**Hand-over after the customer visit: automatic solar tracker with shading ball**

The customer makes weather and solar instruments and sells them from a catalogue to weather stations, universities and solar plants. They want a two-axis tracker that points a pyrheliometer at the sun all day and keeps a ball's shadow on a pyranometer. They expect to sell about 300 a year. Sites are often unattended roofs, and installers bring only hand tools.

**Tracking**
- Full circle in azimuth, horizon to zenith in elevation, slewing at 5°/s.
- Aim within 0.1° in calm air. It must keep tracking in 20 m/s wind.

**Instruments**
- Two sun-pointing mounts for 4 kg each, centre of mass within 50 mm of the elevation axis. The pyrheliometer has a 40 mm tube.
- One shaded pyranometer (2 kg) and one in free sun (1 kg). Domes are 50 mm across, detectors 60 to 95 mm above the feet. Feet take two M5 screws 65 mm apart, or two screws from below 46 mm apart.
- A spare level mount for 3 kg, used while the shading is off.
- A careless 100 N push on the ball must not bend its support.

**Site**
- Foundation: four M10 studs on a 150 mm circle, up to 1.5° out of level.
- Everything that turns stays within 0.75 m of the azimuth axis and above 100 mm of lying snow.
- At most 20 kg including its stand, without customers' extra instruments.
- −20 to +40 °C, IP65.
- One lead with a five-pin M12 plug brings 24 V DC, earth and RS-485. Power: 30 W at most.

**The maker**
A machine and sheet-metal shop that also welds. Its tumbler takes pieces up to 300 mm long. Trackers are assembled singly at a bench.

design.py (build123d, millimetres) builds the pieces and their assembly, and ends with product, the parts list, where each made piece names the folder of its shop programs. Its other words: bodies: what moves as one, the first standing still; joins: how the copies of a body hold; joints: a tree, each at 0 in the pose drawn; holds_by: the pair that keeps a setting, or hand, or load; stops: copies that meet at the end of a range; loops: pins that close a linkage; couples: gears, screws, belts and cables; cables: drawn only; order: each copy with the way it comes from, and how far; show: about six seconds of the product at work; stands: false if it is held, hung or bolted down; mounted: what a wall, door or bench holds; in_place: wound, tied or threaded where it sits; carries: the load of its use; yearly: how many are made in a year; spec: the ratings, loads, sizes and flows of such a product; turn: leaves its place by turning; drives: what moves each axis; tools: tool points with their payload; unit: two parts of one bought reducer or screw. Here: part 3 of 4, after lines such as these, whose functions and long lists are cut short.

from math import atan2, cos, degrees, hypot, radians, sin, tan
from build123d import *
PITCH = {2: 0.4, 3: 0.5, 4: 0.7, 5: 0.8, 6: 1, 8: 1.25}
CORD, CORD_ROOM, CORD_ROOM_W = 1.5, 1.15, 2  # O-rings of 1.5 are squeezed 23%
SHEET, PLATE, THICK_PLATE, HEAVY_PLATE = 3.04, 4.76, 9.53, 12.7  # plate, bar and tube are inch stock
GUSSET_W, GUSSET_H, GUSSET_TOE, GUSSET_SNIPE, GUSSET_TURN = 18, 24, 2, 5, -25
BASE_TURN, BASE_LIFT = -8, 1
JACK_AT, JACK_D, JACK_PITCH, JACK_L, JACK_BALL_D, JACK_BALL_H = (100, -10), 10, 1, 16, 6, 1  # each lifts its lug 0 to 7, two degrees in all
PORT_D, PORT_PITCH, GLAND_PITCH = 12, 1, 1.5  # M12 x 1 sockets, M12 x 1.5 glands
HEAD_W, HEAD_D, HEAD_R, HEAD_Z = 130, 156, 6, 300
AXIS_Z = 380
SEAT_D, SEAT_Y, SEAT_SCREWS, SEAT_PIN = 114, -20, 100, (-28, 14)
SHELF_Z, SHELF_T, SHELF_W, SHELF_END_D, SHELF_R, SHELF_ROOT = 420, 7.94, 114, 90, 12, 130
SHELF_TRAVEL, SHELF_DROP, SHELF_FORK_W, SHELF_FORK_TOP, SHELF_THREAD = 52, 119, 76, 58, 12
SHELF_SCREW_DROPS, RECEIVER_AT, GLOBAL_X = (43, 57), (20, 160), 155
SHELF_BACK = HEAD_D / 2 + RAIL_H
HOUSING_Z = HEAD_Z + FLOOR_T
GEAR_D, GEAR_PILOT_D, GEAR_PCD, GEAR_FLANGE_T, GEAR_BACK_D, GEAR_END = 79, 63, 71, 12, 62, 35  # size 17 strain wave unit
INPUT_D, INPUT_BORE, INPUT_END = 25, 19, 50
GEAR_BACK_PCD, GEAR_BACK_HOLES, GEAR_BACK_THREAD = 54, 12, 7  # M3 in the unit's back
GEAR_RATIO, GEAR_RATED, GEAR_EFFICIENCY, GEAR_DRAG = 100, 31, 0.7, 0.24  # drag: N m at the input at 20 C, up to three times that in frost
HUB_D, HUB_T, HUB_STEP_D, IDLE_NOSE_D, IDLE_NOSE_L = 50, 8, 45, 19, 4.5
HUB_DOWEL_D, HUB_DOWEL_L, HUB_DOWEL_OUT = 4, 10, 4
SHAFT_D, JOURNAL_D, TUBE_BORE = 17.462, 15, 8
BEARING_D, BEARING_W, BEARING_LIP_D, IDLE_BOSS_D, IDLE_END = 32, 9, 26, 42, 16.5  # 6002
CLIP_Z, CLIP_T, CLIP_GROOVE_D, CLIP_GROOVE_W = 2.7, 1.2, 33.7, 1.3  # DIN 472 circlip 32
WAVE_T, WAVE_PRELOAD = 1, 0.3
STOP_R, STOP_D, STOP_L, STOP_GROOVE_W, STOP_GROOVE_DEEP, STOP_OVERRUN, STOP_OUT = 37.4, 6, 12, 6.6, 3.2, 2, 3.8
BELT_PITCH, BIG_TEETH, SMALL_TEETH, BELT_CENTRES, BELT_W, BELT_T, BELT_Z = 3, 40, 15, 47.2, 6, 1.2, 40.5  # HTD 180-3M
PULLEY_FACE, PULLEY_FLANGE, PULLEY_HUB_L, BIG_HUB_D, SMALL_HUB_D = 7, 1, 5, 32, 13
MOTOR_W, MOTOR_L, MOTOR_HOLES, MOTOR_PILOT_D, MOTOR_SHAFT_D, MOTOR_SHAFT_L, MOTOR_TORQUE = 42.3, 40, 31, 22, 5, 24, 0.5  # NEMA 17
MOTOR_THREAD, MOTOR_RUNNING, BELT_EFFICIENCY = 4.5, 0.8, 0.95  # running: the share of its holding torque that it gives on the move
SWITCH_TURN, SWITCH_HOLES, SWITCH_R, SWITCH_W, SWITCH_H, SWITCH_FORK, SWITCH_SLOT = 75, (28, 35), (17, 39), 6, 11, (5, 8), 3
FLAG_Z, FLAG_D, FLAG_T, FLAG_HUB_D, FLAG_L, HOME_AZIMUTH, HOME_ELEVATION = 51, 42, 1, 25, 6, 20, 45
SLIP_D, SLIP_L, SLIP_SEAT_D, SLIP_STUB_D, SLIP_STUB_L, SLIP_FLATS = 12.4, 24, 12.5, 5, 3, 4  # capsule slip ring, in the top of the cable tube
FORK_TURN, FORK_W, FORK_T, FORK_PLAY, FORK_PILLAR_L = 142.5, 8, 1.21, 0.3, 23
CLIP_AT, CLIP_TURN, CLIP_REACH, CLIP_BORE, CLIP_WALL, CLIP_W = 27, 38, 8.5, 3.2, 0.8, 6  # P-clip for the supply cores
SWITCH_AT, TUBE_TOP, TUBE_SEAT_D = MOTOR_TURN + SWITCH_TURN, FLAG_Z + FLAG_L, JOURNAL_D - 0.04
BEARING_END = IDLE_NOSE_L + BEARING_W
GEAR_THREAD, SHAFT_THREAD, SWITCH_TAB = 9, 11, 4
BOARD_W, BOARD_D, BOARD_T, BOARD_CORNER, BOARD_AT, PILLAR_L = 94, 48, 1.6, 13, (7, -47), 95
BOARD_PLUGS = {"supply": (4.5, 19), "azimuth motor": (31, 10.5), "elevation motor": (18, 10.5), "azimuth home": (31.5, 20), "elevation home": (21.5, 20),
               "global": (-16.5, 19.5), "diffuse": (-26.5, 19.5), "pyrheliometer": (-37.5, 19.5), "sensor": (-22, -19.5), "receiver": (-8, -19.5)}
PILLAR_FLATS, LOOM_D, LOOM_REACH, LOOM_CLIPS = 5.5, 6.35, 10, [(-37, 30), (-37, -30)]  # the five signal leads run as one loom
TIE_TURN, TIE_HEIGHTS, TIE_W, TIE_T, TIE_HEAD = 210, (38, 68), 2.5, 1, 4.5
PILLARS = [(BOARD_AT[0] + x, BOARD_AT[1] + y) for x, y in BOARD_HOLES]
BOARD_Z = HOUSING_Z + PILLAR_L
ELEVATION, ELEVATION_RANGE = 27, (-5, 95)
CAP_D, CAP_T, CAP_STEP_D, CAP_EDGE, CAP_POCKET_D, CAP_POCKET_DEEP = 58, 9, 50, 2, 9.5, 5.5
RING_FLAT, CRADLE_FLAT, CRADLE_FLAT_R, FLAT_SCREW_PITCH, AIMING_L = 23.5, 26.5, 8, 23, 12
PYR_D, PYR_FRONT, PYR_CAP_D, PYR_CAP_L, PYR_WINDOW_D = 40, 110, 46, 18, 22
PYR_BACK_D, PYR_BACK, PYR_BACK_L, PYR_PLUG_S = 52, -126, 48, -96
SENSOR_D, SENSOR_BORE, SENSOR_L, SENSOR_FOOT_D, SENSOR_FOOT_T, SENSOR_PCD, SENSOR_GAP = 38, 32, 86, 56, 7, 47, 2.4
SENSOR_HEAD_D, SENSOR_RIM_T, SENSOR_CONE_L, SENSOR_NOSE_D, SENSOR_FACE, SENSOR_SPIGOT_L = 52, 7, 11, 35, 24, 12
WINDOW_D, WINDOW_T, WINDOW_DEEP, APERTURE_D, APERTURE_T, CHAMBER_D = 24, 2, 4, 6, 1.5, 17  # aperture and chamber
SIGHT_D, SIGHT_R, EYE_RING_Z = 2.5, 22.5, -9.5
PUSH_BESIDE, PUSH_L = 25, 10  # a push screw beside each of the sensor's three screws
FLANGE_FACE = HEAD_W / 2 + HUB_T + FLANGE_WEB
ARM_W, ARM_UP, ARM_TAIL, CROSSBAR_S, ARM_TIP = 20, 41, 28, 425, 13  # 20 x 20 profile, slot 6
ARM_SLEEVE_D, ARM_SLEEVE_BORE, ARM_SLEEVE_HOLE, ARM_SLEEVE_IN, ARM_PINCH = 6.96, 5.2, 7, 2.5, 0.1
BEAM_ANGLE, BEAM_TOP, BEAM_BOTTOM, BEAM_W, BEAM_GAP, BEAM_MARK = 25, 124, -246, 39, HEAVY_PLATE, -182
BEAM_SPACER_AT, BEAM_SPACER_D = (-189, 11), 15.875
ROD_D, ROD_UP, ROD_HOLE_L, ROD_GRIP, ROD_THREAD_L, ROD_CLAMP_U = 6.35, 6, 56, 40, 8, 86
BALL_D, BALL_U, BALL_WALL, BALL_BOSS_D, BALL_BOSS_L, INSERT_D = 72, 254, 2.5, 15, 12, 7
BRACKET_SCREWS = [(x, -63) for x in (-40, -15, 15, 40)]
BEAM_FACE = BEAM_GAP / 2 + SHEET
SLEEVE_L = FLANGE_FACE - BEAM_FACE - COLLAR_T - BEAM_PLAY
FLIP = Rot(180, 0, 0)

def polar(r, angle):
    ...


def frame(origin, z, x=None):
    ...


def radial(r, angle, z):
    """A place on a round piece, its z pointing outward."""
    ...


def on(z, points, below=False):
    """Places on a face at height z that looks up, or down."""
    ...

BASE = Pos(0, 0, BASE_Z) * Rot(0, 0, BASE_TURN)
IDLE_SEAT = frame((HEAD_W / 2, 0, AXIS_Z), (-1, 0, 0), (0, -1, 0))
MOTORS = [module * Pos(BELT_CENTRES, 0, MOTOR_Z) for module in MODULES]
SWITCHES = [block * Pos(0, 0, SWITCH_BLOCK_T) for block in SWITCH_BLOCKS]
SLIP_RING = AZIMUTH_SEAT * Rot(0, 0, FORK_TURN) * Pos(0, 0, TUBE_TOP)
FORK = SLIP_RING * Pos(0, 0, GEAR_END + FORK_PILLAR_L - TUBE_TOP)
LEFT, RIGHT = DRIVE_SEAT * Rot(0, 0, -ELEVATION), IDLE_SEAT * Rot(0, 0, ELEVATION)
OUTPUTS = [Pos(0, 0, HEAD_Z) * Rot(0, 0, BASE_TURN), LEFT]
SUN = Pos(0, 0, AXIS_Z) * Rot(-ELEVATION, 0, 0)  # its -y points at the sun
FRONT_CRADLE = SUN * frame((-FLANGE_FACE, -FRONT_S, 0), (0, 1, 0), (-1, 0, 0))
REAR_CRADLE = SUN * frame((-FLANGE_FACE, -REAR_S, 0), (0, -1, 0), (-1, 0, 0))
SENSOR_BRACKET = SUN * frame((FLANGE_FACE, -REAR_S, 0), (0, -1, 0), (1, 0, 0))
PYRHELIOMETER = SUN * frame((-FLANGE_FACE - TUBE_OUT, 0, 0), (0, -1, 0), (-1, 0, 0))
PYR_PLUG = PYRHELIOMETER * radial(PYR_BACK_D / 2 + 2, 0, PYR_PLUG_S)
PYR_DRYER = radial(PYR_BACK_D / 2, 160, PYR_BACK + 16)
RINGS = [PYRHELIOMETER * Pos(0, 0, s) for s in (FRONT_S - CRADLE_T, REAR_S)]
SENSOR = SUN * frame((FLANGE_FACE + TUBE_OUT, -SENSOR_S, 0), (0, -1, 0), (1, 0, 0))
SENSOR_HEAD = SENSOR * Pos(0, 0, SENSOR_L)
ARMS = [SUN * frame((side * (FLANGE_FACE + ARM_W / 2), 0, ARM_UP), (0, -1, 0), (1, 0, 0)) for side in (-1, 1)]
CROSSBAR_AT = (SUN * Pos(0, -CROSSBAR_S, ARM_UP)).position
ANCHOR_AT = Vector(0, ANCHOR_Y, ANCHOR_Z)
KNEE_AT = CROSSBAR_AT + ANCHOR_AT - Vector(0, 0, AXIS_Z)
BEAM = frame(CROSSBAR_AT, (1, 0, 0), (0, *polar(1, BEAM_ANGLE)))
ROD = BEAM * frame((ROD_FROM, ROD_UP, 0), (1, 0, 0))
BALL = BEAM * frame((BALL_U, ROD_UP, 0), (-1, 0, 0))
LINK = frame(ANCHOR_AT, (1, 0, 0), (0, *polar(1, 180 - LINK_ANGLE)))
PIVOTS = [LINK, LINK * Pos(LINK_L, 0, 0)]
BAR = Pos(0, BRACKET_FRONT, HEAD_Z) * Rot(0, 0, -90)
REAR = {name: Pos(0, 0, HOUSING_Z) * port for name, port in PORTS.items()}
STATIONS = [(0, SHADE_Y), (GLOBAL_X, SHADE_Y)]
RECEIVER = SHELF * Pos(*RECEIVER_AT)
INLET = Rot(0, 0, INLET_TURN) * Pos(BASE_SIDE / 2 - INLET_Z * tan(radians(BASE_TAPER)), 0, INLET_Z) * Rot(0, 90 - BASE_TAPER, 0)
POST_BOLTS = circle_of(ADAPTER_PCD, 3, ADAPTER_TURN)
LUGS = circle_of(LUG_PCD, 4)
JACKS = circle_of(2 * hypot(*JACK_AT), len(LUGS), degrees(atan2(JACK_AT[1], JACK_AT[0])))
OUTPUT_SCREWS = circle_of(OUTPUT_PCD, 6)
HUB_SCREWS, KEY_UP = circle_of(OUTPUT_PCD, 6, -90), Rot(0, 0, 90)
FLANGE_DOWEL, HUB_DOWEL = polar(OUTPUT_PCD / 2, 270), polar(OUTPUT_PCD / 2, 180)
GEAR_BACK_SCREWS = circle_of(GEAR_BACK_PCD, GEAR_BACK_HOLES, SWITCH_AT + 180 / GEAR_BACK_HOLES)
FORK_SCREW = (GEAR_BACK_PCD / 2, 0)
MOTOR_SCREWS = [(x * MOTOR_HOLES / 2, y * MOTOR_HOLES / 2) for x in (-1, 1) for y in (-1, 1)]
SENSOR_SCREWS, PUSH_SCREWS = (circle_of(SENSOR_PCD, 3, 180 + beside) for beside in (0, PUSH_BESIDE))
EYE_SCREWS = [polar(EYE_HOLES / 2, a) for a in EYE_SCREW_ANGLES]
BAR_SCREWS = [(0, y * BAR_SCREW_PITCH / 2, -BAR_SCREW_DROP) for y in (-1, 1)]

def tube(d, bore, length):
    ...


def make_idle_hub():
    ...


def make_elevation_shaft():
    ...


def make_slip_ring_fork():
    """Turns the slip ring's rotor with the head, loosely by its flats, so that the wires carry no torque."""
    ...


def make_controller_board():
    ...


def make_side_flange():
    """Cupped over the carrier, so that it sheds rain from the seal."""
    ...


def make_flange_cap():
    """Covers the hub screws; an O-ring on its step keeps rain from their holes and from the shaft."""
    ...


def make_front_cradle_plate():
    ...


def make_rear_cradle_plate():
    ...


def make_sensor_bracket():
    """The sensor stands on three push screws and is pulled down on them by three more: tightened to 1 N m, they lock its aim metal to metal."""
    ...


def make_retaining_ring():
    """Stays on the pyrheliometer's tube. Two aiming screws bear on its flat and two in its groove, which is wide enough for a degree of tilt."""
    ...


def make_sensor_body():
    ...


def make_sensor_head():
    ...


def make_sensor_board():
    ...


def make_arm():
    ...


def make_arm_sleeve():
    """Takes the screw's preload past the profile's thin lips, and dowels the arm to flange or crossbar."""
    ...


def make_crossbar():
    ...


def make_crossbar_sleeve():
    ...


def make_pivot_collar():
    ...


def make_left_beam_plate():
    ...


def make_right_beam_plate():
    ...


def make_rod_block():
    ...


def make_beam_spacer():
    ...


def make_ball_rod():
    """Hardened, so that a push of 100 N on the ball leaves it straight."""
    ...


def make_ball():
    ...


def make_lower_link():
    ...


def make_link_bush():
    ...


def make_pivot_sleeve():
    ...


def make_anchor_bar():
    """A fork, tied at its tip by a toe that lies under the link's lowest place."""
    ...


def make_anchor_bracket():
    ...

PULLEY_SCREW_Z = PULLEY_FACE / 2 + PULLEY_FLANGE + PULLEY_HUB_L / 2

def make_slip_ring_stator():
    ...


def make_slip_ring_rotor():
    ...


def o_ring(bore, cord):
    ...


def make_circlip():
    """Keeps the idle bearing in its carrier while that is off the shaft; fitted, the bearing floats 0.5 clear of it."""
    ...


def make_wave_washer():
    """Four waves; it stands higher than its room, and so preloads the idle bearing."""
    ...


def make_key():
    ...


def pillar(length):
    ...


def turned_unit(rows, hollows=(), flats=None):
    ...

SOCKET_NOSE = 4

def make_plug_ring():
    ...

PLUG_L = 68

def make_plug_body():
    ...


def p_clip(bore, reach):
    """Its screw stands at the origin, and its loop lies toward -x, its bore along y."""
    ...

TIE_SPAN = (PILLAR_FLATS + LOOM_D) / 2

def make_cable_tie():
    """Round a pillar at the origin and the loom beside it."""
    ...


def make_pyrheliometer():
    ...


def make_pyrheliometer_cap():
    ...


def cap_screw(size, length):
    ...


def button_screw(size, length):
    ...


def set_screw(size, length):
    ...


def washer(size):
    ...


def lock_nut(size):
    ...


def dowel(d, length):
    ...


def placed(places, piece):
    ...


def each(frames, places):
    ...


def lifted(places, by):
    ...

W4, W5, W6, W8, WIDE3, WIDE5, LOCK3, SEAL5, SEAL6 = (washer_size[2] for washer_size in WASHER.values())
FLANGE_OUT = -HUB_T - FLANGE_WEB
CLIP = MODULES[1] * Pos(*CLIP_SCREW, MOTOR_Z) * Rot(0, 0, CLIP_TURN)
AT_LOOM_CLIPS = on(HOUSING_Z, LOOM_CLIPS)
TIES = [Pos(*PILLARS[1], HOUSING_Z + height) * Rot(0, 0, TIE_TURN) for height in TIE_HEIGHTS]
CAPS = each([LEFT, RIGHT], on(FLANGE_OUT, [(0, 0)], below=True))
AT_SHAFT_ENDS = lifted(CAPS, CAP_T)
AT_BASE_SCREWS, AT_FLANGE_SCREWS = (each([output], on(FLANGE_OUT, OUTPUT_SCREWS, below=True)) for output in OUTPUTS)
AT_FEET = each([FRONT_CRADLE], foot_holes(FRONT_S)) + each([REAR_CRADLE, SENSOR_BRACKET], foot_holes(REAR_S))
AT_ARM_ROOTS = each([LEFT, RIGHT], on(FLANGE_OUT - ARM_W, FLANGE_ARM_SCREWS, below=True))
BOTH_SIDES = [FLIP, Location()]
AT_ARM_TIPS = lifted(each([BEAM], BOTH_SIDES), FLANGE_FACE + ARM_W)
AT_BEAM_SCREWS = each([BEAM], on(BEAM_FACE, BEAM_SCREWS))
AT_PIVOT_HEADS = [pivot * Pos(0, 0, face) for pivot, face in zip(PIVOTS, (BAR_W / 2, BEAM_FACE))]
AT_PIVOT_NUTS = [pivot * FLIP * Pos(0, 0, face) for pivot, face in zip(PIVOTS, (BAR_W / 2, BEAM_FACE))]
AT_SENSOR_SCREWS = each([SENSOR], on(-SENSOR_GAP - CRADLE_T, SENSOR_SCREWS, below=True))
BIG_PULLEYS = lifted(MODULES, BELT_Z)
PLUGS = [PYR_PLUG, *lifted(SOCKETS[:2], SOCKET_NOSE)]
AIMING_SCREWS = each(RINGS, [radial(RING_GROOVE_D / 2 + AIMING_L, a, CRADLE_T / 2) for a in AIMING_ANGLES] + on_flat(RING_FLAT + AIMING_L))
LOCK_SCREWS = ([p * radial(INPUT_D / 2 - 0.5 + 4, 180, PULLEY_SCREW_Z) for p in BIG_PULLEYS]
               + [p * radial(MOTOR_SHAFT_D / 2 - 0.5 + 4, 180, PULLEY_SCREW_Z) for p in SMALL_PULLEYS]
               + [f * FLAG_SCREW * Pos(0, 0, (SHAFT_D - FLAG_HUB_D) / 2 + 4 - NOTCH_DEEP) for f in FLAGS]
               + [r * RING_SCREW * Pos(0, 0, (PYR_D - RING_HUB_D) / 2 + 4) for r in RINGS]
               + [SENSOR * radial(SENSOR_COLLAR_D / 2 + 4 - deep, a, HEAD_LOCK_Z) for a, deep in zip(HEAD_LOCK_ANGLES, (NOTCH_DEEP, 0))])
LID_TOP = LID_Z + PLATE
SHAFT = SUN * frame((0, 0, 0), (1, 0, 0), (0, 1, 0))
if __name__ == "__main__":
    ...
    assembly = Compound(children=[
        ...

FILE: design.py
        SLIP_RING * make_slip_ring_stator(),  # Slip ring stator-1
        SLIP_RING * make_slip_ring_rotor(),  # Slip ring rotor-1
        FORK * Pos(*FORK_SCREW, -FORK_PILLAR_L) * pillar(FORK_PILLAR_L),  # Fork pillar-1
        FORK * make_slip_ring_fork(),  # Slip ring fork-1
        FORK * Pos(*FORK_SCREW, FORK_T) * cap_screw(3, 8),  # Fork screw-1
        *placed(AT_LOOM_CLIPS, p_clip(LOOM_D, LOOM_REACH)),  # Loom clip
        *placed(lifted(AT_LOOM_CLIPS, 2 * CLIP_WALL), cap_screw(3, 8)),  # Loom clip screw
        *placed(TIES, make_cable_tie()),  # Cable tie
        CLIP * p_clip(CLIP_BORE, CLIP_REACH),  # Cable clip-1
        CLIP * Pos(0, 0, 2 * CLIP_WALL) * cap_screw(3, 5),  # Clip screw-1
        *placed(each([*OUTPUTS, RIGHT], on(-HUB_T - HUB_DOWEL_OUT, [FLANGE_DOWEL])), dowel(HUB_DOWEL_D, HUB_DOWEL_L)),  # Hub dowel
        *placed(lifted([*OUTPUTS, RIGHT], CORD_ROOM / 2 - HUB_T), o_ring(HUB_STEP_D, CORD)),  # Hub O-ring
        *placed(AT_BASE_SCREWS, washer("sealing 5")),  # Base screw seal
        *placed(lifted(AT_BASE_SCREWS, SEAL5) + AT_FLANGE_SCREWS, cap_screw(5, 25)),  # Output screw
        SHAFT * make_elevation_shaft(),  # Elevation shaft-1
        *placed([SHAFT * Rot(0, 180, 0), SHAFT], make_key()),  # Key
        IDLE_SEAT * Pos(0, 0, IDLE_NOSE_L) * tube(20.4, JOURNAL_D, BEARING_W),  # Bearing inner ring-1
        IDLE_SEAT * Pos(0, 0, IDLE_NOSE_L) * tube(BEARING_D, 20.5, BEARING_W),  # Bearing outer ring-1
        IDLE_SEAT * Pos(0, 0, CLIP_Z) * make_circlip(),  # Circlip-1
        IDLE_SEAT * Pos(0, 0, BEARING_END + WAVE_T) * make_wave_washer(),  # Wave washer-1
        RIGHT * KEY_UP * make_idle_hub(),  # Idle hub-1
        *placed(each([RIGHT], on(FLANGE_OUT, OUTPUT_SCREWS, below=True)), cap_screw(5, 16)),  # Idle hub screw
        *placed([LEFT, RIGHT], make_side_flange()),  # Side flange
        LEFT * Pos(0, STOP_R, STOP_OUT - HUB_T - STOP_L) * dowel(STOP_D, STOP_L),  # Stop pin-1
        *placed(CAPS, make_flange_cap()),  # Flange cap
        *placed(lifted(CAPS, CORD_ROOM / 2), o_ring(CAP_STEP_D, CORD)),  # Cap O-ring
        *placed(AT_SHAFT_ENDS, washer("sealing 6")),  # Shaft screw seal
        *placed(lifted(AT_SHAFT_ENDS, SEAL6), cap_screw(6, 25)),  # Shaft screw
        *placed(on(HOUSING_Z, PILLARS), pillar(PILLAR_L)),  # Pillar
        Pos(*BOARD_AT, BOARD_Z) * make_controller_board(),  # Controller board-1
        *placed(on(BOARD_Z + BOARD_T, PILLARS), cap_screw(3, 8)),  # Board screw

        FRONT_CRADLE * make_front_cradle_plate(),  # Front cradle plate-1
        REAR_CRADLE * make_rear_cradle_plate(),  # Rear cradle plate-1
        SENSOR_BRACKET * make_sensor_bracket(),  # Sensor bracket-1
        *placed(AT_FEET, washer(5)),  # Cradle washer
        *placed(lifted(AT_FEET, W5), cap_screw(5, 16)),  # Cradle screw
        *placed(RINGS, make_retaining_ring()),  # Retaining ring
        *placed(AIMING_SCREWS, set_screw(3, AIMING_L)),  # Aiming screw
        PYRHELIOMETER * make_pyrheliometer(),  # Pyrheliometer-1
        PYRHELIOMETER * Pos(0, 0, PYR_FRONT) * make_pyrheliometer_cap(),  # Pyrheliometer cap-1
        PYRHELIOMETER * Pos(0, 0, PYR_FRONT - 4) * turned_unit([(PYR_WINDOW_D + 4, -2, 0)]),  # Pyrheliometer window-1

        PYRHELIOMETER * PYR_DRYER * turned_unit([(PORT_D, -8, 0), (40, 0, 9)]),  # Pyrheliometer dryer-1
        *placed(PLUGS, make_plug_ring()),  # Plug ring
        *placed(PLUGS, make_plug_body()),  # Plug body
        SENSOR * make_sensor_body(),  # Sensor body-1
        SENSOR_HEAD * make_sensor_head(),  # Sensor head-1
        SENSOR_HEAD * Pos(0, 0, EYE_RING_Z) * o_ring(29.5, CORD),  # Sensor O-ring-1
        SENSOR_HEAD * Pos(0, 0, SENSOR_FACE - WINDOW_DEEP) * turned_unit([(WINDOW_D - 0.2, 0, WINDOW_T)]),  # Sensor window-1
        SENSOR_HEAD * Pos(0, 0, -SENSOR_SPIGOT_L - BOARD_T) * make_sensor_board(),  # Sensor board-1
        *placed(each([SENSOR_HEAD], on(-SENSOR_SPIGOT_L - BOARD_T, EYE_SCREWS, below=True)), cap_screw(2, 6)),  # Sensor board screw
        *placed(each([SENSOR], on(-PUSH_L, PUSH_SCREWS, below=True)), set_screw(5, PUSH_L)),  # Push screw
        *placed(AT_SENSOR_SCREWS, washer(4)),  # Sensor washer
        *placed(lifted(AT_SENSOR_SCREWS, W4), cap_screw(4, 16)),  # Sensor screw

        *placed(ARMS, make_arm()),  # Arm
        *placed(lifted(AT_ARM_ROOTS + AT_ARM_TIPS, -ARM_W - ARM_SLEEVE_IN), make_arm_sleeve()),  # Arm sleeve
        *placed(AT_ARM_ROOTS, washer("wide 5")),  # Arm washer
        *placed(lifted(AT_ARM_ROOTS, WIDE5), cap_screw(5, 30)),  # Arm screw
        BEAM * make_crossbar(),  # Crossbar-1
        *placed(lifted(each([BEAM], BOTH_SIDES), FLANGE_FACE - SLEEVE_L), make_crossbar_sleeve()),  # Crossbar sleeve
        *placed(AT_ARM_TIPS, washer(5)),  # Crossbar washer
        *placed(lifted(AT_ARM_TIPS, W5), cap_screw(5, 30)),  # Crossbar screw
        *placed(lifted(each([BEAM], BOTH_SIDES), BEAM_FACE), make_pivot_collar()),  # Pivot collar
        BEAM * Pos(0, 0, -BEAM_FACE) * make_left_beam_plate(),  # Left beam plate-1
        BEAM * Pos(0, 0, BEAM_GAP / 2) * make_right_beam_plate(),  # Right beam plate-1
        BEAM * Pos(0, 0, -BEAM_GAP / 2) * make_rod_block(),  # Rod block-1
        BEAM * Pos(*BEAM_SPACER_AT, -BEAM_GAP / 2) * make_beam_spacer(),  # Beam spacer-1
        *placed(AT_BEAM_SCREWS, washer("wide 3")),  # Beam washer
        *placed(lifted(AT_BEAM_SCREWS, WIDE3), button_screw(3, 20)),  # Beam screw
        ROD * make_ball_rod(),  # Ball rod-1
        BEAM * frame((ROD_CLAMP_U, ROD_UP + ROD_D / 2 + 6, 0), (0, 1, 0)) * set_screw(4, 6),  # Rod screw-1
        BALL * make_ball(),  # Ball-1
        BALL * Pos(0, 0, BALL_D / 2 - 0.5) * turned_unit([(INSERT_D, -8, 0)], [(6, -8, 0)]),  # Ball insert-1
        LINK * Pos(0, 0, -PLATE / 2) * make_lower_link(),  # Lower link-1
        *placed(lifted(each(PIVOTS, BOTH_SIDES), PLATE / 2), make_link_bush()),  # Link bush
        *placed(lifted(PIVOTS, -BEAM_GAP / 2), make_pivot_sleeve()),  # Pivot sleeve
        *placed(AT_PIVOT_HEADS + AT_PIVOT_NUTS, washer(5)),  # Pivot washer
        *placed(lifted(AT_PIVOT_HEADS, W5), cap_screw(5, 30)),  # Pivot bolt
        *placed(lifted(AT_PIVOT_NUTS, W5), lock_nut(5)),  # Pivot nut
        BAR * make_anchor_bar(),  # Anchor bar-1
        Pos(0, 0, HEAD_Z) * make_anchor_bracket(),  # Anchor bracket-1
        *placed([BAR * frame(p, (-1, 0, 0)) * Pos(0, 0, SHEET) for p in BAR_SCREWS], cap_screw(5, 12)),  # Bar screw
        *placed(on(HEAD_Z - SHEET, BRACKET_SCREWS, below=True), button_screw(4, 10)),  # Bracket screw
    ])


# ---------------------------------------------------------------- product
def made(name, material, finish, **more):
    return {name: {"folder": name.lower().replace(" ", "_"), "material": material, "finish": finish, **more}}


def bought(name, what, finish="stainless steel", **more):
    return {name: {"bought": what, "finish": finish, **more}}


def thread(male, d, pitch, place, z0, z1):
    return {"male": male, "d": d, "pitch": pitch, "from": list((place * Pos(0, 0, z0)).position), "to": list((place * Pos(0, 0, z1)).position)}


def pillar_threads(length):
    return [thread(True, 3, PITCH[3], Location(), 0, -6), thread(False, 3, PITCH[3], Location(), length, length - 8)]


def copies(name, first, last=None):
    """Name-1 to Name-first, or Name-first to Name-last."""
    return [f"{name}-{k}" for k in (range(first, last + 1) if last else range(1, first + 1))]


def way(place, sign=1):
    return list((place * Pos(0, 0, sign)).position - place.position)


def spot(place, x=0, y=0, z=0):
    return list((place * Pos(x, y, z)).position)


def put(names, toward=(0, 0, 1), travel=60):
    return {"put": [names] if isinstance(names, str) else names, "from": list(toward), "travel": travel}


def lead(d, finish, start, *points):
    """A cable from start = (body, place, z), along that place's z, through points (body, x, y, z) and into the last (body, place, z)."""
    *between, end = points
    spots = [Vector(spot(start[1], z=start[2])), *(Vector(p[1:]) for p in between), Vector(spot(end[1], z=end[2]))]
    middle = [list(((b - a).normalized() + (c - b).normalized()).normalized()) for a, b, c in zip(spots, spots[1:], spots[2:])]
    ways = [way(start[1]), *middle, way(end[1], -1)]
    return {"d": d, "finish": finish, "through": [[p[0], list(s), w] for p, s, w in zip([start, *points], spots, ways)]}


def board_plug(name):
    x, y = BOARD_PLUGS[name]
    return "head", Pos(BOARD_AT[0] + x, BOARD_AT[1] + y, BOARD_Z + BOARD_T), 0


def in_loom(r, angle):
    """A lead's way in the loom, at that place of its section: through both clips on the floor, up the pillar, and past the board's edge."""
    floor = [frame((x - LOOM_REACH, y + along, HOUSING_Z + LOOM_D / 2 + CLIP_WALL), (0, -1, 0), (1, 0, 0)) for x, y in LOOM_CLIPS for along in (CLIP_W, 0, -CLIP_W / 2)]
    bend = [frame(at, toward) for at, toward in (((-47, -41, 319.5), (0, -1, 1)), ((-45, -44.5, 329), (0, 0, 1)))]
    tied = [Pos(spot(tie, TIE_SPAN, 0, along)) for tie in TIES for along in (-TIE_W, TIE_W)]
    stations = floor + [frame(b.position, way(b), (1, 0, 0)) for b in bend] + tied + [Pos(-45, -44, 402), Pos(-45.5, -44, 410)]
    return [("head", *spot(station, *polar(r, angle))) for station in stations]


def slip_ring_lead():
    """Two quarter bends take it from the rotor round the elevation shaft; then it passes the clip."""
    r, top = 10, HEAD_Z + TUBE_TOP + SLIP_STUB_L
    bends = [(r + y, top + z) for y, z in (polar(r, a) for a in range(165, 75, -15))] + [(r + y, top + 2 * r + z) for y, z in (polar(r, a) for a in range(-75, 30, 15))]
    return [("head", 0, y, z) for y, z in bends] + [("head", *spot(CLIP, -CLIP_REACH, y, CLIP_BORE / 2 + CLIP_WALL)) for y in (-CLIP_W / 2 - 1, 0, CLIP_W / 2 + 1)]


HERE = Location()
WHITE, BLACK, ANODISED, BRIGHT = "white paint", "black paint", "black anodised", "aluminium"
AL, AL_SHEET, AL_PROFILE, STEEL, STAINLESS, ACETAL = "aluminium 6061-T6", "aluminium 5052-H32", "aluminium 6063-T6", "mild steel S235", "stainless steel 303", "acetal (POM)"
REDUCER = "hollow strain wave reducer size 17, 100:1, 31 N m, with cross-roller bearing"
STEPPER = "stepper motor NEMA 17 x 40, 1.8 deg, 1.5 A, 0.5 N m"
SLIP = "capsule slip ring 12.4 x 24, 8 gold rings of 2 A, with leads"
PYR = "thermopile pyrheliometer, first class, 5 deg"
PLUG = "M12 A-coded cable plug, IP67"
PORT_THREAD = thread(True, PORT_D, PORT_PITCH, HERE, 0, -6)
DOWNWARD, LEFTWARD, RIGHTWARD, REARWARD = (0, 0, -1), (-1, 0, 0), (1, 0, 0), (0, 1, 0)
SUNWARD, AWAY = way(PYRHELIOMETER), way(PYRHELIOMETER, -1)
# On the move the wave generator gets 1.01 N m. Drag and the linkage's unbalance take 0.29 at 20 C, and 0.77 in hard frost
GEAR_INPUT = MOTOR_TORQUE * MOTOR_RUNNING * BIG_TEETH / SMALL_TEETH * BELT_EFFICIENCY
PEAK = round((GEAR_INPUT - GEAR_DRAG) * GEAR_RATIO * GEAR_EFFICIENCY)


def lock_screw(k):
    return put(f"Lock screw-{k}", way(LOCK_SCREWS[k - 1]), 6)


def gear_steps(k, inward):
    """Carrier, seal and reducer of joint k, built on the bench."""
    outward = [-v for v in inward]
    return [{"put": [f"Drive carrier-{k}"]}, put(f"Shaft seal-{k}", outward), put(f"Carrier O-ring-{k}", inward),
            put([f"Reducer body-{k}", f"Reducer output-{k}", f"Wave generator-{k}"], inward), put(copies("Reducer screw", 5 * k - 4, 5 * k), inward),
            put(f"Input pulley-{k}", inward), lock_screw(k)]


def motor_steps(k, inward):
    outward = [-v for v in inward]
    return [{"put": [f"Motor plate-{k}"]}, put([f"Motor stator-{k}", f"Motor rotor-{k}"], inward), put(copies("Lock washer", 4 * k - 3, 4 * k), outward),
            put(copies("Motor screw", 4 * k - 3, 4 * k), outward), put(f"Motor pulley-{k}", outward), lock_screw(k + 2)]


def switch_steps(k, inward):
    """The switch passes the flag's open half."""
    return [{"group": f"switch {k}", "steps": [{"put": [f"Switch block-{k}"]}, put(f"Home switch-{k}", inward), put(copies("Lock washer", 7 + 2 * k, 8 + 2 * k), inward),
                                               put(copies("Switch screw", 2 * k - 1, 2 * k), inward)]},
            put(f"@switch {k}", inward, 110), put(copies("Switch block screw", 2 * k - 1, 2 * k), inward, 110)]


def cap_steps(k, outward):
    return [{"group": f"cap {k}", "steps": [{"put": [f"Flange cap-{k}"]}, put(f"Cap O-ring-{k}", [-v for v in outward])]},
            put(f"@cap {k}", outward), put(f"Shaft screw seal-{k}", outward), put(f"Shaft screw-{k}", outward)]


def pivot_steps(k):
    return [put(f"Pivot washer-{k}", RIGHTWARD), put(f"Pivot bolt-{k}", RIGHTWARD), put(f"Pivot washer-{k + 2}", LEFTWARD), put(f"Pivot nut-{k}", LEFTWARD)]


product = {
    "name": "Automatic solar tracker with shading ball",
    "yearly": 300,
    "pieces": {
        **made("Post foot", STEEL, WHITE), **made("Post tube", STEEL, WHITE), **made("Post flange", STEEL, WHITE), **made("Post gusset", STEEL, WHITE),
        **made("Adapter flange", AL, BLACK), **made("Adapter neck", AL, BLACK),
        **made("Adapter disc", AL, BLACK, threads=[thread(False, JACK_D, JACK_PITCH, p, 0, HEAVY_PLATE) for p in on(0, JACKS)]),
        **made("Base", "aluminium A356", WHITE), **made("Jack pad", "stainless steel 420", "stainless steel"),
        **made("Floor plate", AL, WHITE), **made("Housing", AL_PROFILE, WHITE), **made("Cover", AL, WHITE),
        **made("Lid spacer", AL, ANODISED), **made("Lid", AL_SHEET, WHITE), **made("Pyranometer seat", AL_SHEET, WHITE),
        **made("Rear shelf", AL_SHEET, WHITE), **made("Flange cap", AL, BRIGHT),
        **made("Drive carrier", AL, ANODISED), **made("Idle carrier", AL, ANODISED),
        **made("Output hub", STAINLESS, "stainless steel"), **made("Idle hub", STAINLESS, "stainless steel"),
        **made("Elevation shaft", STAINLESS, "stainless steel"), **made("Cable tube", STAINLESS, "stainless steel"),
        **made("Home flag", AL, ANODISED), **made("Motor plate", AL_SHEET, BRIGHT), **made("Motor spacer", AL, BRIGHT),
        **made("Switch block", AL, BRIGHT), **made("Slip ring fork", "stainless steel 304", "stainless steel"),
        **made("Controller board", "FR4", "green plastic"), **made("Sensor board", "FR4", "green plastic"),
        **made("Side flange", AL, BRIGHT), **made("Front cradle plate", AL, BRIGHT), **made("Rear cradle plate", AL, BRIGHT),
        **made("Sensor bracket", AL, BRIGHT), **made("Retaining ring", AL, BRIGHT),
        **made("Sensor body", AL, BRIGHT), **made("Sensor head", AL, BRIGHT),
        **made("Arm", AL_PROFILE, ANODISED), **made("Arm sleeve", STAINLESS, "stainless steel"),
        **made("Crossbar", STAINLESS, "stainless steel"), **made("Crossbar sleeve", AL, ANODISED),
        **made("Pivot collar", ACETAL, "dark grey plastic"), **made("Left beam plate", AL, ANODISED), **made("Right beam plate", AL, ANODISED),
        **made("Rod block", AL, ANODISED), **made("Beam spacer", AL, ANODISED),
        **made("Ball rod", "stainless steel 420", "chrome"), **made("Ball", "PA12", BLACK),
        **made("Lower link", AL, ANODISED), **made("Link bush", ACETAL, "black plastic"), **made("Pivot sleeve", STAINLESS, "stainless steel"),
        **made("Anchor bar", AL, ANODISED), **made("Anchor bracket", "structural steel S355", "#8a5038 paint"),

        **bought("Reducer body", REDUCER, "steel", material="steel", grams=380,
                 threads=[thread(False, 3, PITCH[3], p, GEAR_END, GEAR_END - GEAR_BACK_THREAD) for p in on(0, GEAR_BACK_SCREWS)]),
        **bought("Reducer output", REDUCER, "steel", material="steel", grams=200, threads=[thread(False, 5, PITCH[5], p, 0, 10) for p in on(0, OUTPUT_SCREWS)]),
        **bought("Wave generator", REDUCER, "steel", material="steel", grams=100),
        **bought("Motor stator", STEPPER, BLACK, material="steel", grams=220, threads=[thread(False, 3, PITCH[3], p, 0, MOTOR_THREAD) for p in on(0, MOTOR_SCREWS)]),
        **bought("Motor rotor", STEPPER, "steel", material="steel", grams=60),
        **bought("Input pulley", "timing pulley HTD 3M, 40 teeth, bore 25", BRIGHT, material="aluminium", grams=18,
                 threads=[thread(False, 3, PITCH[3], radial(0, 180, PULLEY_SCREW_Z), BIG_HUB_D / 2, INPUT_D / 2)]),
        **bought("Motor pulley", "timing pulley HTD 3M, 15 teeth, bore 5", BRIGHT, material="aluminium", grams=5,
                 threads=[thread(False, 3, PITCH[3], radial(0, 180, PULLEY_SCREW_Z), SMALL_HUB_D / 2, MOTOR_SHAFT_D / 2)]),
        **bought("Belt", "timing belt HTD 180-3M-6", "black rubber", material="rubber CR", grams=3),
        **bought("Home switch", "slotted optical switch 5 V, slot 3, with lead", "black plastic", material="PC", grams=2),
        **bought("Shaft seal", "rotary shaft seal 50 x 65 x 7 FKM", "black rubber", material="rubber FKM", grams=16),
        **bought("Carrier O-ring", "ORING 78x2.5", "black rubber", material="rubber EPDM"),
        **bought("Hub O-ring", "ORING 45x1.5", "black rubber", material="rubber EPDM"),
        **bought("Cap O-ring", "ORING 50x1.5", "black rubber", material="rubber EPDM"),
        **bought("Sensor O-ring", "ORING 29.5x1.5", "black rubber", material="rubber EPDM"),
        **bought("Base screw seal", "bonded seal M5, 5.7 x 9 x 1", material="stainless steel 316", grams=0.3),
        **bought("Shaft screw seal", "bonded seal M6, 6.7 x 11 x 1", material="stainless steel 316", grams=0.45),
        **bought("Slip ring stator", SLIP, "black plastic", material="PC", grams=5), **bought("Slip ring rotor", SLIP, "black plastic", material="PC", grams=2),
        **bought("Sealing cord", "EPDM round cord 1.78, spliced to a ring of 500", "black rubber", material="rubber EPDM", grams=2),
        **bought("Bearing inner ring", "BEARING 6002", "steel"), **bought("Bearing outer ring", "BEARING 6002", "steel"),
        **bought("Wave washer", "wave washer for bearing 6002, 26 x 31.5", "steel", material="spring steel", grams=0.6, flexible=True),
        **bought("Circlip", "internal circlip DIN 472 32 x 1.2", "steel", material="spring steel", grams=2.6, flexible=True),
        **bought("Key", "parallel key DIN 6885 5 x 5 x 12", "steel", material="steel", grams=2),
        **bought("Tube key", "parallel key DIN 6885-3 5 x 3 x 8", "steel", material="steel", grams=0.8),
        **bought("Pillar", "hexagon pillar M3 x 95, male and female", "brass", material="brass", grams=20, threads=pillar_threads(PILLAR_L)),
        **bought("Fork pillar", "hexagon pillar M3 x 23, male and female", "brass", material="brass", grams=5, threads=pillar_threads(FORK_PILLAR_L)),
        **bought("Gland", "GLAND M12", "nickel"),
        **bought("Supply socket", "M12 A-coded panel socket, 5 pins, 4 A, IP67, potted back with sheathed PUR lead", "nickel", material="brass", grams=14, threads=[PORT_THREAD]),
        **bought("Instrument socket", "M12 A-coded panel socket, 8 pins, 2 A, IP67", "nickel", material="brass", grams=14,
                 threads=[thread(True, PORT_D, PORT_PITCH, HERE, 0, -8), thread(True, PORT_D, PORT_PITCH, HERE, SOCKET_NOSE, SOCKET_NOSE + 9)]),
        **bought("Socket cap", "M12 sealing cap, IP67", "black plastic", material="PA6", grams=1, threads=[thread(False, PORT_D, PORT_PITCH, HERE, 0, 9)]),
        **bought("Cable clip", "nylon P-clip 3.2 for M3", "black plastic", material="PA6", grams=0.2),
        **bought("Loom clip", "nylon P-clip 6.4 for M3", "black plastic", material="PA6", grams=0.3),
        **bought("Cable tie", "nylon cable tie 2.5 x 100, trimmed", "black plastic", material="PA6", grams=0.2, flexible=True),
        **bought("Plug ring", PLUG, "nickel", material="brass", grams=8, threads=[thread(False, PORT_D, PORT_PITCH, HERE, 0, 9)]),
        **bought("Plug body", PLUG, "black plastic", material="TPU", grams=12),
        **bought("Vent", "membrane vent M12, IP67", "light grey plastic", material="PA6", grams=3, threads=[PORT_THREAD]),
        **bought("Desiccant cartridge", "screw-in desiccant cartridge M12", BRIGHT, material="aluminium", grams=8, threads=[PORT_THREAD]),
        **bought("Satellite receiver", "screw-mount GNSS receiver with antenna, 5 V 40 mA", "white plastic", material="ASA", grams=25, threads=[PORT_THREAD]),
        **bought("Bubble level", "circular bubble level 11 with M4 stud", BRIGHT, material="aluminium", grams=3, threads=[thread(True, 4, PITCH[4], HERE, 0, -4)]),
        **bought("Pyrheliometer", PYR, BRIGHT, material="aluminium", grams=640, threads=[thread(True, PORT_D, PORT_PITCH, radial(PYR_BACK_D / 2 + 2, 0, PYR_PLUG_S), 0, 9)]),
        **bought("Pyrheliometer cap", PYR, BRIGHT, material="aluminium", grams=30),
        **bought("Pyrheliometer window", PYR, "black plastic", material="glass", grams=3),
        **bought("Pyrheliometer dryer", PYR, "black plastic", material="PA6", grams=15),
        **bought("Sensor window", "cold mirror disc 23.8 x 2, passes infrared", "#d8dadc plastic", material="glass", grams=2),
        **bought("Ball insert", "INSERT M6x8", "brass"),
        **bought("Housing dowel", "ISO2338 3x8"), **bought("Seat pin", "ISO2338 3x8"), **bought("Stop pin", "ISO2338 6x12"), **bought("Hub dowel", "ISO2338 4x10"),
        **bought("Foot washer", "dished washer DIN 6319 D for M8", material="stainless steel 303", grams=3.9),
        **bought("Spherical washer", "spherical washer DIN 6319 C for M8", material="stainless steel 303", grams=2.5),
        **bought("Jack screw", "ball-ended thrust screw M10 x 1 x 16, flattened ball, hexagon socket", material="stainless steel 303", grams=8,
                 threads=[thread(True, JACK_D, JACK_PITCH, HERE, -JACK_BALL_H, -JACK_BALL_H - JACK_L)]),
        **bought("Earth screw", "ISO4017 M5x10"), **bought("Earth washer", "ISO7089 M5"), **bought("Clip screw", "ISO4762 M3x5"),
        **bought("Post bolt", "ISO4017 M8x25"), **bought("Post washer", "ISO7089 M8"), **bought("Foot screw", "ISO7380 M8x35"),
        **bought("Floor screw", "ISO4762 M5x16"), **bought("Lid screw", "ISO7380 M5x25"), **bought("Seat screw", "ISO10642 M4x10"),
        **bought("Carrier screw", "ISO4762 M4x8"), **bought("Reducer screw", "ISO4762 M4x20"),
        **bought("Spacer screw", "ISO4762 M4x60"), **bought("Spacer washer", "ISO7089 M4"),
        **bought("Motor screw", "ISO4762 M3x8"), **bought("Switch screw", "ISO4762 M3x10"), **bought("Board screw", "ISO4762 M3x8"),
        **bought("Switch block screw", "ISO4762 M3x16"), **bought("Fork screw", "ISO4762 M3x8"), **bought("Loom clip screw", "ISO4762 M3x8"),
        **bought("Lock screw", "ISO4026 M3x4"), **bought("Aiming screw", "ISO4026 M3x12"), **bought("Rod screw", "ISO4026 M4x6"), **bought("Push screw", "ISO4026 M5x10"),
        **bought("Output screw", "ISO4762 M5x25"), **bought("Idle hub screw", "ISO4762 M5x16"),
        **bought("Shaft screw", "ISO4762 M6x25"), **bought("Shelf screw", "ISO4762 M6x20"), **bought("Shelf washer", "ISO7089 M6"),
        **bought("Lock washer", "spring washer DIN 7980 for M3", material="stainless steel 304", grams=0.13),
        **bought("Cradle screw", "ISO4762 M5x16"), **bought("Cradle washer", "ISO7089 M5"),
        **bought("Sensor screw", "ISO4762 M4x16"), **bought("Sensor washer", "ISO7089 M4"), **bought("Sensor board screw", "ISO4762 M2x6"),
        **bought("Arm screw", "ISO4762 M5x30"), **bought("Arm washer", "large washer ISO 7093 for M5", material="stainless steel 304", grams=1.4),
        **bought("Crossbar screw", "ISO4762 M5x30"), **bought("Crossbar washer", "ISO7089 M5"),
        **bought("Beam screw", "ISO7380 M3x20", "blackened steel", material="stainless steel 304"),
        **bought("Beam washer", "large washer ISO 7093 for M3", "blackened steel", material="stainless steel 304", grams=0.35),
        **bought("Pivot bolt", "ISO4762 M5x30"), **bought("Pivot washer", "ISO7089 M5"), **bought("Pivot nut", "ISO7040 M5"),
        **bought("Bar screw", "ISO4762 M5x12"), **bought("Bracket screw", "ISO7380 M4x10"),
    },
    "bodies": {
        "base": ["Post foot-1", "Base-1", "Reducer output-1", "Output hub-1", "Cable tube-1", "Slip ring stator-1", "Home flag-1"],
        "shelf": ["Rear shelf-1", "Satellite receiver-1"],
        "head": ["Floor plate-1", "Housing-1", "Cover-1", "Lid-1", "Pyranometer seat-1", "Seat pin-1", "Bubble level-1", "Vent-1", "Desiccant cartridge-1",
                 "Cable clip-1", "Clip screw-1", "Gland-3", "Idle carrier-1", "Bearing outer ring-1", "Wave washer-1", "Circlip-1", "Controller board-1", "Anchor bar-1", "Anchor bracket-1",
                 "Slip ring rotor-1", "Slip ring fork-1", "Fork pillar-1", "Fork screw-1", "Pivot sleeve-1", "Pivot bolt-1", "Pivot nut-1", "Pivot washer-1", "Pivot washer-3",
                 *copies("Instrument socket", 4), *copies("Socket cap", 2), *copies("Plug ring", 2, 3), *copies("Plug body", 2, 3),
                 *(c for name, count in {"Sealing cord": 2, "Housing dowel": 2, "Floor screw": 4, "Lid spacer": 4, "Lid screw": 4, "Seat screw": 2,
                                         "Drive carrier": 2, "Carrier O-ring": 3, "Shaft seal": 3, "Carrier screw": 18, "Reducer body": 2, "Reducer screw": 10,
                                         "Belt": 2, "Motor stator": 2, "Motor screw": 8, "Motor plate": 2, "Motor spacer": 6, "Spacer screw": 6, "Home switch": 2,
                                         "Switch screw": 4, "Switch block": 2, "Switch block screw": 4, "Lock washer": 12, "Shelf washer": 4, "Shelf screw": 4,
                                         "Spacer washer": 6, "Loom clip": 2, "Loom clip screw": 2, "Cable tie": 2,
                                         "Pillar": 4, "Board screw": 4, "Bar screw": 2, "Bracket screw": 4}.items() for c in copies(name, count))],
        "azimuth input": ["Wave generator-1", "Input pulley-1", "Lock screw-1"],
        "azimuth rotor": ["Motor rotor-1", "Motor pulley-1", "Lock screw-3"],
        "elevation input": ["Wave generator-2", "Input pulley-2", "Lock screw-2"],
        "elevation rotor": ["Motor rotor-2", "Motor pulley-2", "Lock screw-4"],
        "arms": ["Reducer output-2", "Output hub-2", "Home flag-2", "Elevation shaft-1", "Bearing inner ring-1", "Idle hub-1", "Stop pin-1", "Gland-2",
                 "Front cradle plate-1", "Rear cradle plate-1", "Sensor bracket-1", "Pyrheliometer-1", "Pyrheliometer cap-1", "Pyrheliometer window-1",
                 "Pyrheliometer dryer-1", "Plug ring-1", "Plug body-1", "Sensor body-1", "Sensor head-1", "Sensor window-1", "Sensor board-1",
                 "Sensor O-ring-1", "Crossbar-1", *copies("Hub O-ring", 2, 3), *copies("Hub dowel", 2, 3), *copies("Output screw", 7, 12), *copies("Lock screw", 6, 10),
                 *(c for name, count in {"Key": 2, "Idle hub screw": 6, "Side flange": 2, "Flange cap": 2, "Cap O-ring": 2, "Shaft screw seal": 2,
                                         "Shaft screw": 2, "Cradle washer": 6, "Cradle screw": 6,
                                         "Retaining ring": 2, "Aiming screw": 8, "Sensor board screw": 2, "Sensor washer": 3, "Sensor screw": 3, "Push screw": 3, "Arm": 2,
                                         "Arm sleeve": 6, "Arm washer": 4, "Arm screw": 4, "Crossbar sleeve": 2, "Crossbar washer": 2, "Crossbar screw": 2}.items() for c in copies(name, count))],
        "beam": ["Left beam plate-1", "Right beam plate-1", "Rod block-1", "Beam spacer-1", "Ball rod-1", "Rod screw-1", "Ball-1", "Ball insert-1", "Pivot sleeve-2",
                 "Pivot bolt-2", "Pivot nut-2", "Pivot washer-2", "Pivot washer-4", *copies("Pivot collar", 2), *copies("Beam washer", 3), *copies("Beam screw", 3)],
        "link": ["Lower link-1", *copies("Link bush", 4)],
    },
    # Set screws, shaft screws and the ball's thread take a locking compound, which is not listed as a join
    "joins": [
        ["Post tube-1", "Post foot-1", "weld"], ["Post tube-1", "Post flange-1", "weld"],  # MAG fillets
        *([c, to, "weld"] for c in copies("Post gusset", 3) for to in ("Post tube-1", "Post flange-1")),
        ["Adapter neck-1", "Adapter flange-1", "weld"],  # TIG, in the bevel inside the neck only; the powder coat closes the seam outside
        ["Adapter neck-1", "Adapter disc-1", "weld"],  # TIG fillet outside
        ["Cable tube-1", "Output hub-1", "glue"], ["Tube key-1", "Cable tube-1", "glue"], *([c, "Base-1", "glue"] for c in copies("Jack pad", 4)),  # retaining compound
        ["Slip ring stator-1", "Cable tube-1", "glue"],  # silicone, so that it can be pushed out
        *([c, "Pillar-2", "tie"] for c in copies("Cable tie", 2)),
        ["Bearing inner ring-1", "Elevation shaft-1", "press"],
        ["Shaft seal-1", "Drive carrier-1", "press"], ["Shaft seal-2", "Drive carrier-2", "press"], ["Shaft seal-3", "Idle carrier-1", "press"],
        ["Stop pin-1", "Side flange-1", "press"], ["Seat pin-1", "Lid-1", "press"],
        ["Hub dowel-1", "Output hub-1", "press"], ["Hub dowel-2", "Output hub-2", "press"], ["Hub dowel-3", "Idle hub-1", "press"],
        ["Ball insert-1", "Ball-1", "press"],  # knurled and melted in
        ["Sensor window-1", "Sensor head-1", "glue"],  # silicone all round
        *([c, "Floor plate-1", "press"] for c in copies("Housing dowel", 2)),
        *([c, "Rod block-1", "press"] for c in copies("Pivot collar", 2)),
        *([c, "Lower link-1", "press"] for c in copies("Link bush", 4)),
    ],
    "joints": [
        {"name": "azimuth", "type": "hinge", "on": "base", "moves": "head", "at": [0, 0, HEAD_Z], "axis": [0, 0, 1], "range": [HOME_AZIMUTH - 180, HOME_AZIMUTH + 180]},
        {"name": "elevation", "type": "hinge", "on": "head", "moves": "arms", "at": [0, 0, AXIS_Z], "axis": [-1, 0, 0], "range": [e - ELEVATION for e in ELEVATION_RANGE]},
        {"name": "shelf height", "type": "slide", "on": "head", "moves": "shelf", "at": [0, SHELF_BACK, SHELF_Z - SHELF_SCREW_DROPS[0]], "axis": [0, 0, 1],
         "range": [0, SHELF_TRAVEL], "holds_by": ["Rear shelf-1", "Shelf washer-1"]},
        {"name": "beam pivot", "type": "hinge", "on": "arms", "moves": "beam", "at": list(CROSSBAR_AT), "axis": [1, 0, 0]},
        {"name": "anchor pivot", "type": "hinge", "on": "head", "moves": "link", "at": list(ANCHOR_AT), "axis": [-1, 0, 0]},
        *({"name": f"{axis} {shaft}", "type": "hinge", "on": "head", "moves": f"{axis} {shaft}", "at": spot(place), "axis": way(place)}
          for shaft, places in (("input", BIG_PULLEYS), ("rotor", MOTORS)) for axis, place in zip(("azimuth", "elevation"), places)),
    ],
    "stops": [{"joint": "shelf height", "at": at, "between": ["Rear shelf-1", f"Shelf screw-{k}"]} for k, at in ((1, 0), (2, SHELF_TRAVEL))],
    "loops": [{"between": ["beam", "link"], "at": list(KNEE_AT), "axis": [1, 0, 0]}],
    "couples": [couple for k, axis in ((1, "azimuth"), (2, "elevation")) for couple in (
        {"follows": f"{axis} input", "drive": axis, "ratio": GEAR_RATIO, "between": [f"Wave generator-{k}", f"Reducer output-{k}"], "unit": True},
        {"follows": f"{axis} rotor", "drive": f"{axis} input", "between": [f"Motor pulley-{k}", f"Input pulley-{k}"], "belt": f"Belt-{k}"})],
    "drives": [{"joint": axis, "by": [f"Motor stator-{k}", f"Motor rotor-{k}"], "rated": GEAR_RATED, "peak": PEAK, "speed": 5, "brake": False}
               for k, axis in ((1, "azimuth"), (2, "elevation"))],
    "tools": [{"on": "Front cradle plate-1", "at": spot(PYRHELIOMETER), "payload_kg": 4}, {"on": "Sensor bracket-1", "at": spot(SENSOR), "payload_kg": 4},
              {"on": "Lid-1", "at": [0, SEAT_Y, LID_TOP + PLATE], "payload_kg": 3},
              *({"on": "Rear shelf-1", "at": [x, y, SHELF_Z], "payload_kg": kg} for (x, y), kg in zip(STATIONS, (2, 1)))],
    # Rails: 24 V DC, 2 A, from the base socket through the slip ring (two rings of 2 A for each pole and for earth, one for each bus line), J1, fuse F1
    #        and diode D1, clamped at 39 V by D2; the isolator at the supply cuts both drives. 5 V, 1 A, from converter U1, for processor, switches, receiver and sensors.
    # Earth: the site's wire goes between the washers of the earth screw. The supply socket's shell joins the base to its fifth core; slip ring, J1 and a pillar join that to the head.
    # Azimuth motor: driver U5, J2. Elevation motor: driver U6, J3. Each takes its full 1.5 A for every move (homing, slewing, tracking steps),
    #        and 0.6 A to hold; the drivers bear 2 A and 65 V.
    # Home switches: J4 and J5 to processor U2, which disables the drivers. Sun sensor: rear socket, J6, four analogue inputs of U2. Receiver: rear gland, J8.
    # Pyrheliometer, diffuse and global pyranometer: rear sockets, J7, J10 and J11, differential inputs of converter U4. RS-485: U3, in the supply lead.
    # Leads pass their glands with bare crimps or ferrules, and get their keyed plugs afterwards. Only leads of one pin-out share a plug:
    #        JST PH with 2 pins for the pyranometers, 3 for the switches, 4 for the motors, 5 for the pyrheliometer, 6 for the sun sensor; JST ZH for the receiver.
    "cables": [
        lead(5, "black rubber", ("arms", PYR_PLUG, PLUG_L), ("arms", -267, 92, 294), ("head", -228, 100, 242), ("head", -155, 120, 195),
             ("head", -79, 145, 216), ("head", -21, 168, 254), ("head", -1, 180, 299), ("head", PLUGS[1], PLUG_L)),
        lead(5, "black rubber", ("arms", SENSOR * FLIP, -SENSOR_L + SENSOR_SPIGOT_L + BOARD_T), ("arms", *spot(SENSOR, z=-12)), ("arms", *spot(SENSOR, z=-26)), ("arms", 158, 110, 300),
             ("head", 163, 122, 232), ("head", 130, 150, 200), ("head", 72, 176, 235), ("head", 32, 182, 299), ("head", PLUGS[2], PLUG_L)),
        # The supply lead is sheathed from the potted socket through the gland, which seals on the sheath; it stands still with the tube, and in there is crimped to the slip ring's tails
        lead(5, "grey rubber", ("base", BASE * INLET * FLIP, 8), ("base", 20, 15, 240), ("base", 4, 3, 249), ("base", 0, 0, 261), ("base", 0, 0, 275), ("base", 0, 0, HEAD_Z),
             ("base", SLIP_RING * FLIP, SLIP_L)),
        # The rotor's sleeved wires turn with the head, so that no core twists or bends in use
        lead(CLIP_BORE, "grey rubber", ("head", SLIP_RING, SLIP_STUB_L), *slip_ring_lead(), ("head", 1.5, -1.5, 403), ("head", 7, -8, 409), ("head", 11, -17, 412.4),
             ("head", board_plug("supply")[1] * Pos(0, 0, 4) * Rot(-90, 0, 0), 0)),
        lead(1.4, "black rubber", ("head", MOTORS[0] * radial(0, 180, MOTOR_L - 5), MOTOR_W / 2), ("head", 16, -15, 397), ("head", 38, -15, 406), ("head", 42, -24, 423), board_plug("azimuth motor")),
        lead(1.4, "black rubber", ("head", MOTORS[1] * radial(0, 90, MOTOR_L - 5), MOTOR_W / 2), ("head", 30, 26, 423), ("head", 29, 0, 423), ("head", 25, -26, 423), board_plug("elevation motor")),

        lead(1.2, "red rubber", ("head", SWITCHES[0] * radial(0, 0, SWITCH_TAB / 2), SWITCH_R[1]), ("head", 46, 2, 351), ("head", 46, -8, 362), ("head", 43, -17, 380), ("head", 35, -18.5, 408),
             ("head", 36.5, -21, 419), ("head", 38.5, -27, 417), board_plug("azimuth home")),
        lead(1.2, "red rubber", ("head", SWITCHES[1] * radial(0, 0, SWITCH_TAB / 2), SWITCH_R[1]), ("head", -14, -6, 424), ("head", -3, -9, 425), ("head", 23, -21, 422), board_plug("elevation home")),
        # The signal leads keep to the floor and a pillar, clipped and tied, away from both belts, the motors and the cover
        lead(2, "grey rubber", ("head", REAR["global"] * FLIP, 8), ("head", 22, 57, 347), ("head", 5, 50, 335), ("head", -18, 45, 323), ("head", -38, 43, 318.5), *in_loom(2.15, 58),
             ("head", -39, -41, 420), ("head", -17, -31, 421), board_plug("global")),
        lead(2, "grey rubber", ("head", REAR["sensor"] * FLIP, 8), ("head", 22, 57, 325), ("head", 5, 49, 318), ("head", -20, 44, 315), ("head", -38, 42.5, 315.5), *in_loom(2.15, -5),
             ("head", -39, -47, 417), ("head", -29, -57, 418.5), ("head", -19, -64, 418), board_plug("sensor")),
        lead(3, "black rubber", ("shelf", RECEIVER * FLIP, 8), ("shelf", 23, 174, 388), ("head", 20, 192, 364), ("head", 12, 178, 345), ("head", 3, 140, 348),
             *(("head", *spot(REAR["receiver"], z=z)) for z in (26, 8, -8)), ("head", -3, 59, 346), ("head", -13, 52, 333), ("head", -26, 50, 320), ("head", -41, 46, 315), *in_loom(1.65, -90),
             ("head", -40, -49, 421), ("head", -27, -55, 424), ("head", -9, -63, 421), board_plug("receiver")),
        lead(2, "grey rubber", ("head", REAR["diffuse"] * FLIP, 8), ("head", -31, 59, 347), ("head", -42, 53, 334), ("head", -48, 45, 321), *in_loom(2.15, 122),
             ("head", -42, -39, 420), ("head", -27, -30, 420), board_plug("diffuse")),
        lead(2, "grey rubber", ("head", REAR["pyrheliometer"] * FLIP, 8), ("head", -4, 60, 325), ("head", -20, 54, 317), ("head", -41, 50, 316), *in_loom(2.15, 185),
             ("head", -46.5, -38, 417), ("head", -36, -31, 418), board_plug("pyrheliometer")),
    ],
    "order": [
        {"put": ["Post foot-1"]}, put("Post tube-1"), put("Post flange-1"),
        *(put(f"Post gusset-{k + 1}", (*polar(1, GUSSET_TURN + 120 * k), 0), 40) for k in range(3)),
        {"group": "adapter", "steps": [{"put": ["Adapter flange-1"]}, put("Adapter neck-1"), put("Adapter disc-1")]},
        put("@adapter"), put(copies("Jack screw", 4), DOWNWARD, 20), *(put(f"Post washer-{k}", travel=10) for k in (1, 2, 3)),
        *({"put": [f"Post bolt-{k}"], "path": [[0, 0, 26], [x, y, 0]]} for k, (x, y) in enumerate(POST_BOLTS, 1)),

        {"group": "azimuth gear", "steps": gear_steps(1, (0, 0, 1))},
        {"group": "elevation gear", "steps": gear_steps(2, RIGHTWARD)},
        {"group": "azimuth motor", "steps": motor_steps(1, (0, 0, 1))},
        {"group": "elevation motor", "steps": motor_steps(2, RIGHTWARD)},
        {"group": "tube", "steps": [{"put": ["Cable tube-1"]}, put("Tube key-1", way(OUTPUTS[0] * radial(0, 90, 0)), 10)]},
        {"group": "azimuth hub", "steps": [{"put": ["Output hub-1"]}, put("@tube"), put("Hub dowel-1", DOWNWARD), put("Hub O-ring-1", DOWNWARD)]},
        {"group": "elevation hub", "steps": [{"put": ["Output hub-2"]}, put("Hub dowel-2", LEFTWARD), put("Hub O-ring-2", LEFTWARD)]},
        {"group": "shaft", "steps": [{"put": ["Elevation shaft-1"]}, put("Home flag-2", LEFTWARD, 75), lock_screw(6)]},
        {"group": "base", "steps": [{"put": ["Base-1"]}, put(copies("Jack pad", 4), DOWNWARD, 10),
                                    *(put(c, way(BASE * INLET)) for c in ("Supply socket-1", "Earth washer-1", "Earth washer-2", "Earth screw-1"))]},
        # The idle end is pressed on by its hub, whose nose bears on the inner ring, once the shaft is bolted to the drive side
        {"group": "idle end", "steps": [{"put": ["Idle carrier-1"]}, put("Wave washer-1", RIGHTWARD), put(["Bearing inner ring-1", "Bearing outer ring-1"], RIGHTWARD),
                                        put("Circlip-1", RIGHTWARD), put("Shaft seal-3", RIGHTWARD), put("Carrier O-ring-3", LEFTWARD),
                                        {"group": "idle hub", "steps": [{"put": ["Idle hub-1"]}, put("Hub dowel-3", RIGHTWARD), put("Hub O-ring-3", RIGHTWARD)]},
                                        put("@idle hub", RIGHTWARD)]},
        {"group": "anchor", "steps": [{"put": ["Anchor bracket-1"]}, put("Anchor bar-1", (0, -1, 0)), put(copies("Bar screw", 2), REARWARD)]},
        {"group": "left flange", "steps": [{"put": ["Side flange-1"]}, put("Stop pin-1", RIGHTWARD)]},
        {"group": "cover", "steps": [{"put": ["Cover-1"]}, put("Sealing cord-2", DOWNWARD)]},
        # The belts are endless: each hangs on its input pulley from the start, and is slipped over the motor's, not wound
        {"group": "tracker", "steps": [
            {"put": ["Floor plate-1"]}, put(copies("Housing dowel", 2)), put("@azimuth gear", DOWNWARD, 80), put(copies("Carrier screw", 6), DOWNWARD),
            put("@azimuth hub", DOWNWARD, 80), put("Home flag-1"), lock_screw(5), *switch_steps(1, (0, 0, 1)), put("Fork pillar-1"),
            put(copies("Motor spacer", 3)), put("@azimuth motor"),
            {"put": ["Belt-1"], "in_place": "wound"}, put(copies("Spacer washer", 3)), put(copies("Spacer screw", 3), travel=70),
            put("Sealing cord-1", travel=110), put("Housing-1", travel=120), put(copies("Floor screw", 4), DOWNWARD),
            put("Vent-1", DOWNWARD), put([*copies("Instrument socket", 4), "Desiccant cartridge-1", "Gland-3"], REARWARD), put(copies("Socket cap", 2), REARWARD),
            put("Rear shelf-1", REARWARD), put(copies("Shelf washer", 4), REARWARD), put(copies("Shelf screw", 4), REARWARD), put("Satellite receiver-1"),
            put("@anchor", DOWNWARD), put(copies("Bracket screw", 4), DOWNWARD),
            put("@base", DOWNWARD), put(copies("Base screw seal", 6), DOWNWARD, 100), put(copies("Output screw", 6), DOWNWARD, 100),
            put("Gland-1", DOWNWARD, 80), put(["Slip ring stator-1", "Slip ring rotor-1"], travel=110), put("Slip ring fork-1", travel=80), put("Fork screw-1", travel=90),
            put(copies("Loom clip", 2), travel=120), put(copies("Loom clip screw", 2), travel=130),
            put("@elevation gear", LEFTWARD, 70), put(copies("Carrier screw", 7, 12), LEFTWARD),
            put("@elevation hub", LEFTWARD), {**put("@shaft", RIGHTWARD, 160), "turn": {"at": [0, 0, AXIS_Z], "axis": [1, 0, 0], "angle": -155}},
            put("Key-1", LEFTWARD), put("@left flange", LEFTWARD), put(copies("Output screw", 7, 12), LEFTWARD), *cap_steps(1, LEFTWARD),
            *switch_steps(2, RIGHTWARD), put(copies("Motor spacer", 4, 6), RIGHTWARD, 130), put("@elevation motor", travel=80), {"put": ["Belt-2"], "in_place": "wound"},
            put(copies("Spacer washer", 4, 6), RIGHTWARD, 90), put(copies("Spacer screw", 4, 6), RIGHTWARD, 140),
            put("Cable clip-1", RIGHTWARD, 90), put("Clip screw-1", RIGHTWARD, 90),
            put("@idle end", RIGHTWARD), put(copies("Carrier screw", 13, 18), RIGHTWARD), put("Key-2", RIGHTWARD), put("Side flange-2", RIGHTWARD),
            put(copies("Idle hub screw", 6), RIGHTWARD), *cap_steps(2, RIGHTWARD),
            put(copies("Pillar", 4), travel=130), {"put": copies("Cable tie", 2), "in_place": "tied"}, put("Controller board-1"), put(copies("Board screw", 4)),
            put("@cover"), put(copies("Lid spacer", 4)), put("Lid-1"), put(copies("Lid screw", 4)),
            put("Seat pin-1"), put("Pyranometer seat-1"), put(copies("Seat screw", 2)), put("Bubble level-1")]},
        put("@tracker"),
        *({"put": [f"{name}-{k}"], "path": [[0, 0, lift], list(Vector(*lug).rotate(Axis.Z, BASE_TURN + 60))]}
          for k, lug in enumerate(LUGS, 1) for name, lift in (("Foot washer", 10), ("Spherical washer", 10), ("Foot screw", 37))),

        put(["Front cradle plate-1", "Rear cradle plate-1"], LEFTWARD), put("Sensor bracket-1", RIGHTWARD),
        put(copies("Cradle washer", 4), LEFTWARD), put(copies("Cradle screw", 4), LEFTWARD),
        put(copies("Cradle washer", 5, 6), RIGHTWARD), put(copies("Cradle screw", 5, 6), RIGHTWARD),
        *(step for k, side in ((1, LEFTWARD), (2, RIGHTWARD)) for step in (
            put(f"Arm-{k}", way(SUN)), put(copies("Arm sleeve", 2 * k - 1, 2 * k), side),
            put(copies("Arm washer", 2 * k - 1, 2 * k), side), put(copies("Arm screw", 2 * k - 1, 2 * k), side))),
        {"group": "ball", "steps": [{"put": ["Ball-1"]}, put("Ball insert-1", way(BALL)), put("Ball rod-1", way(BALL))]},
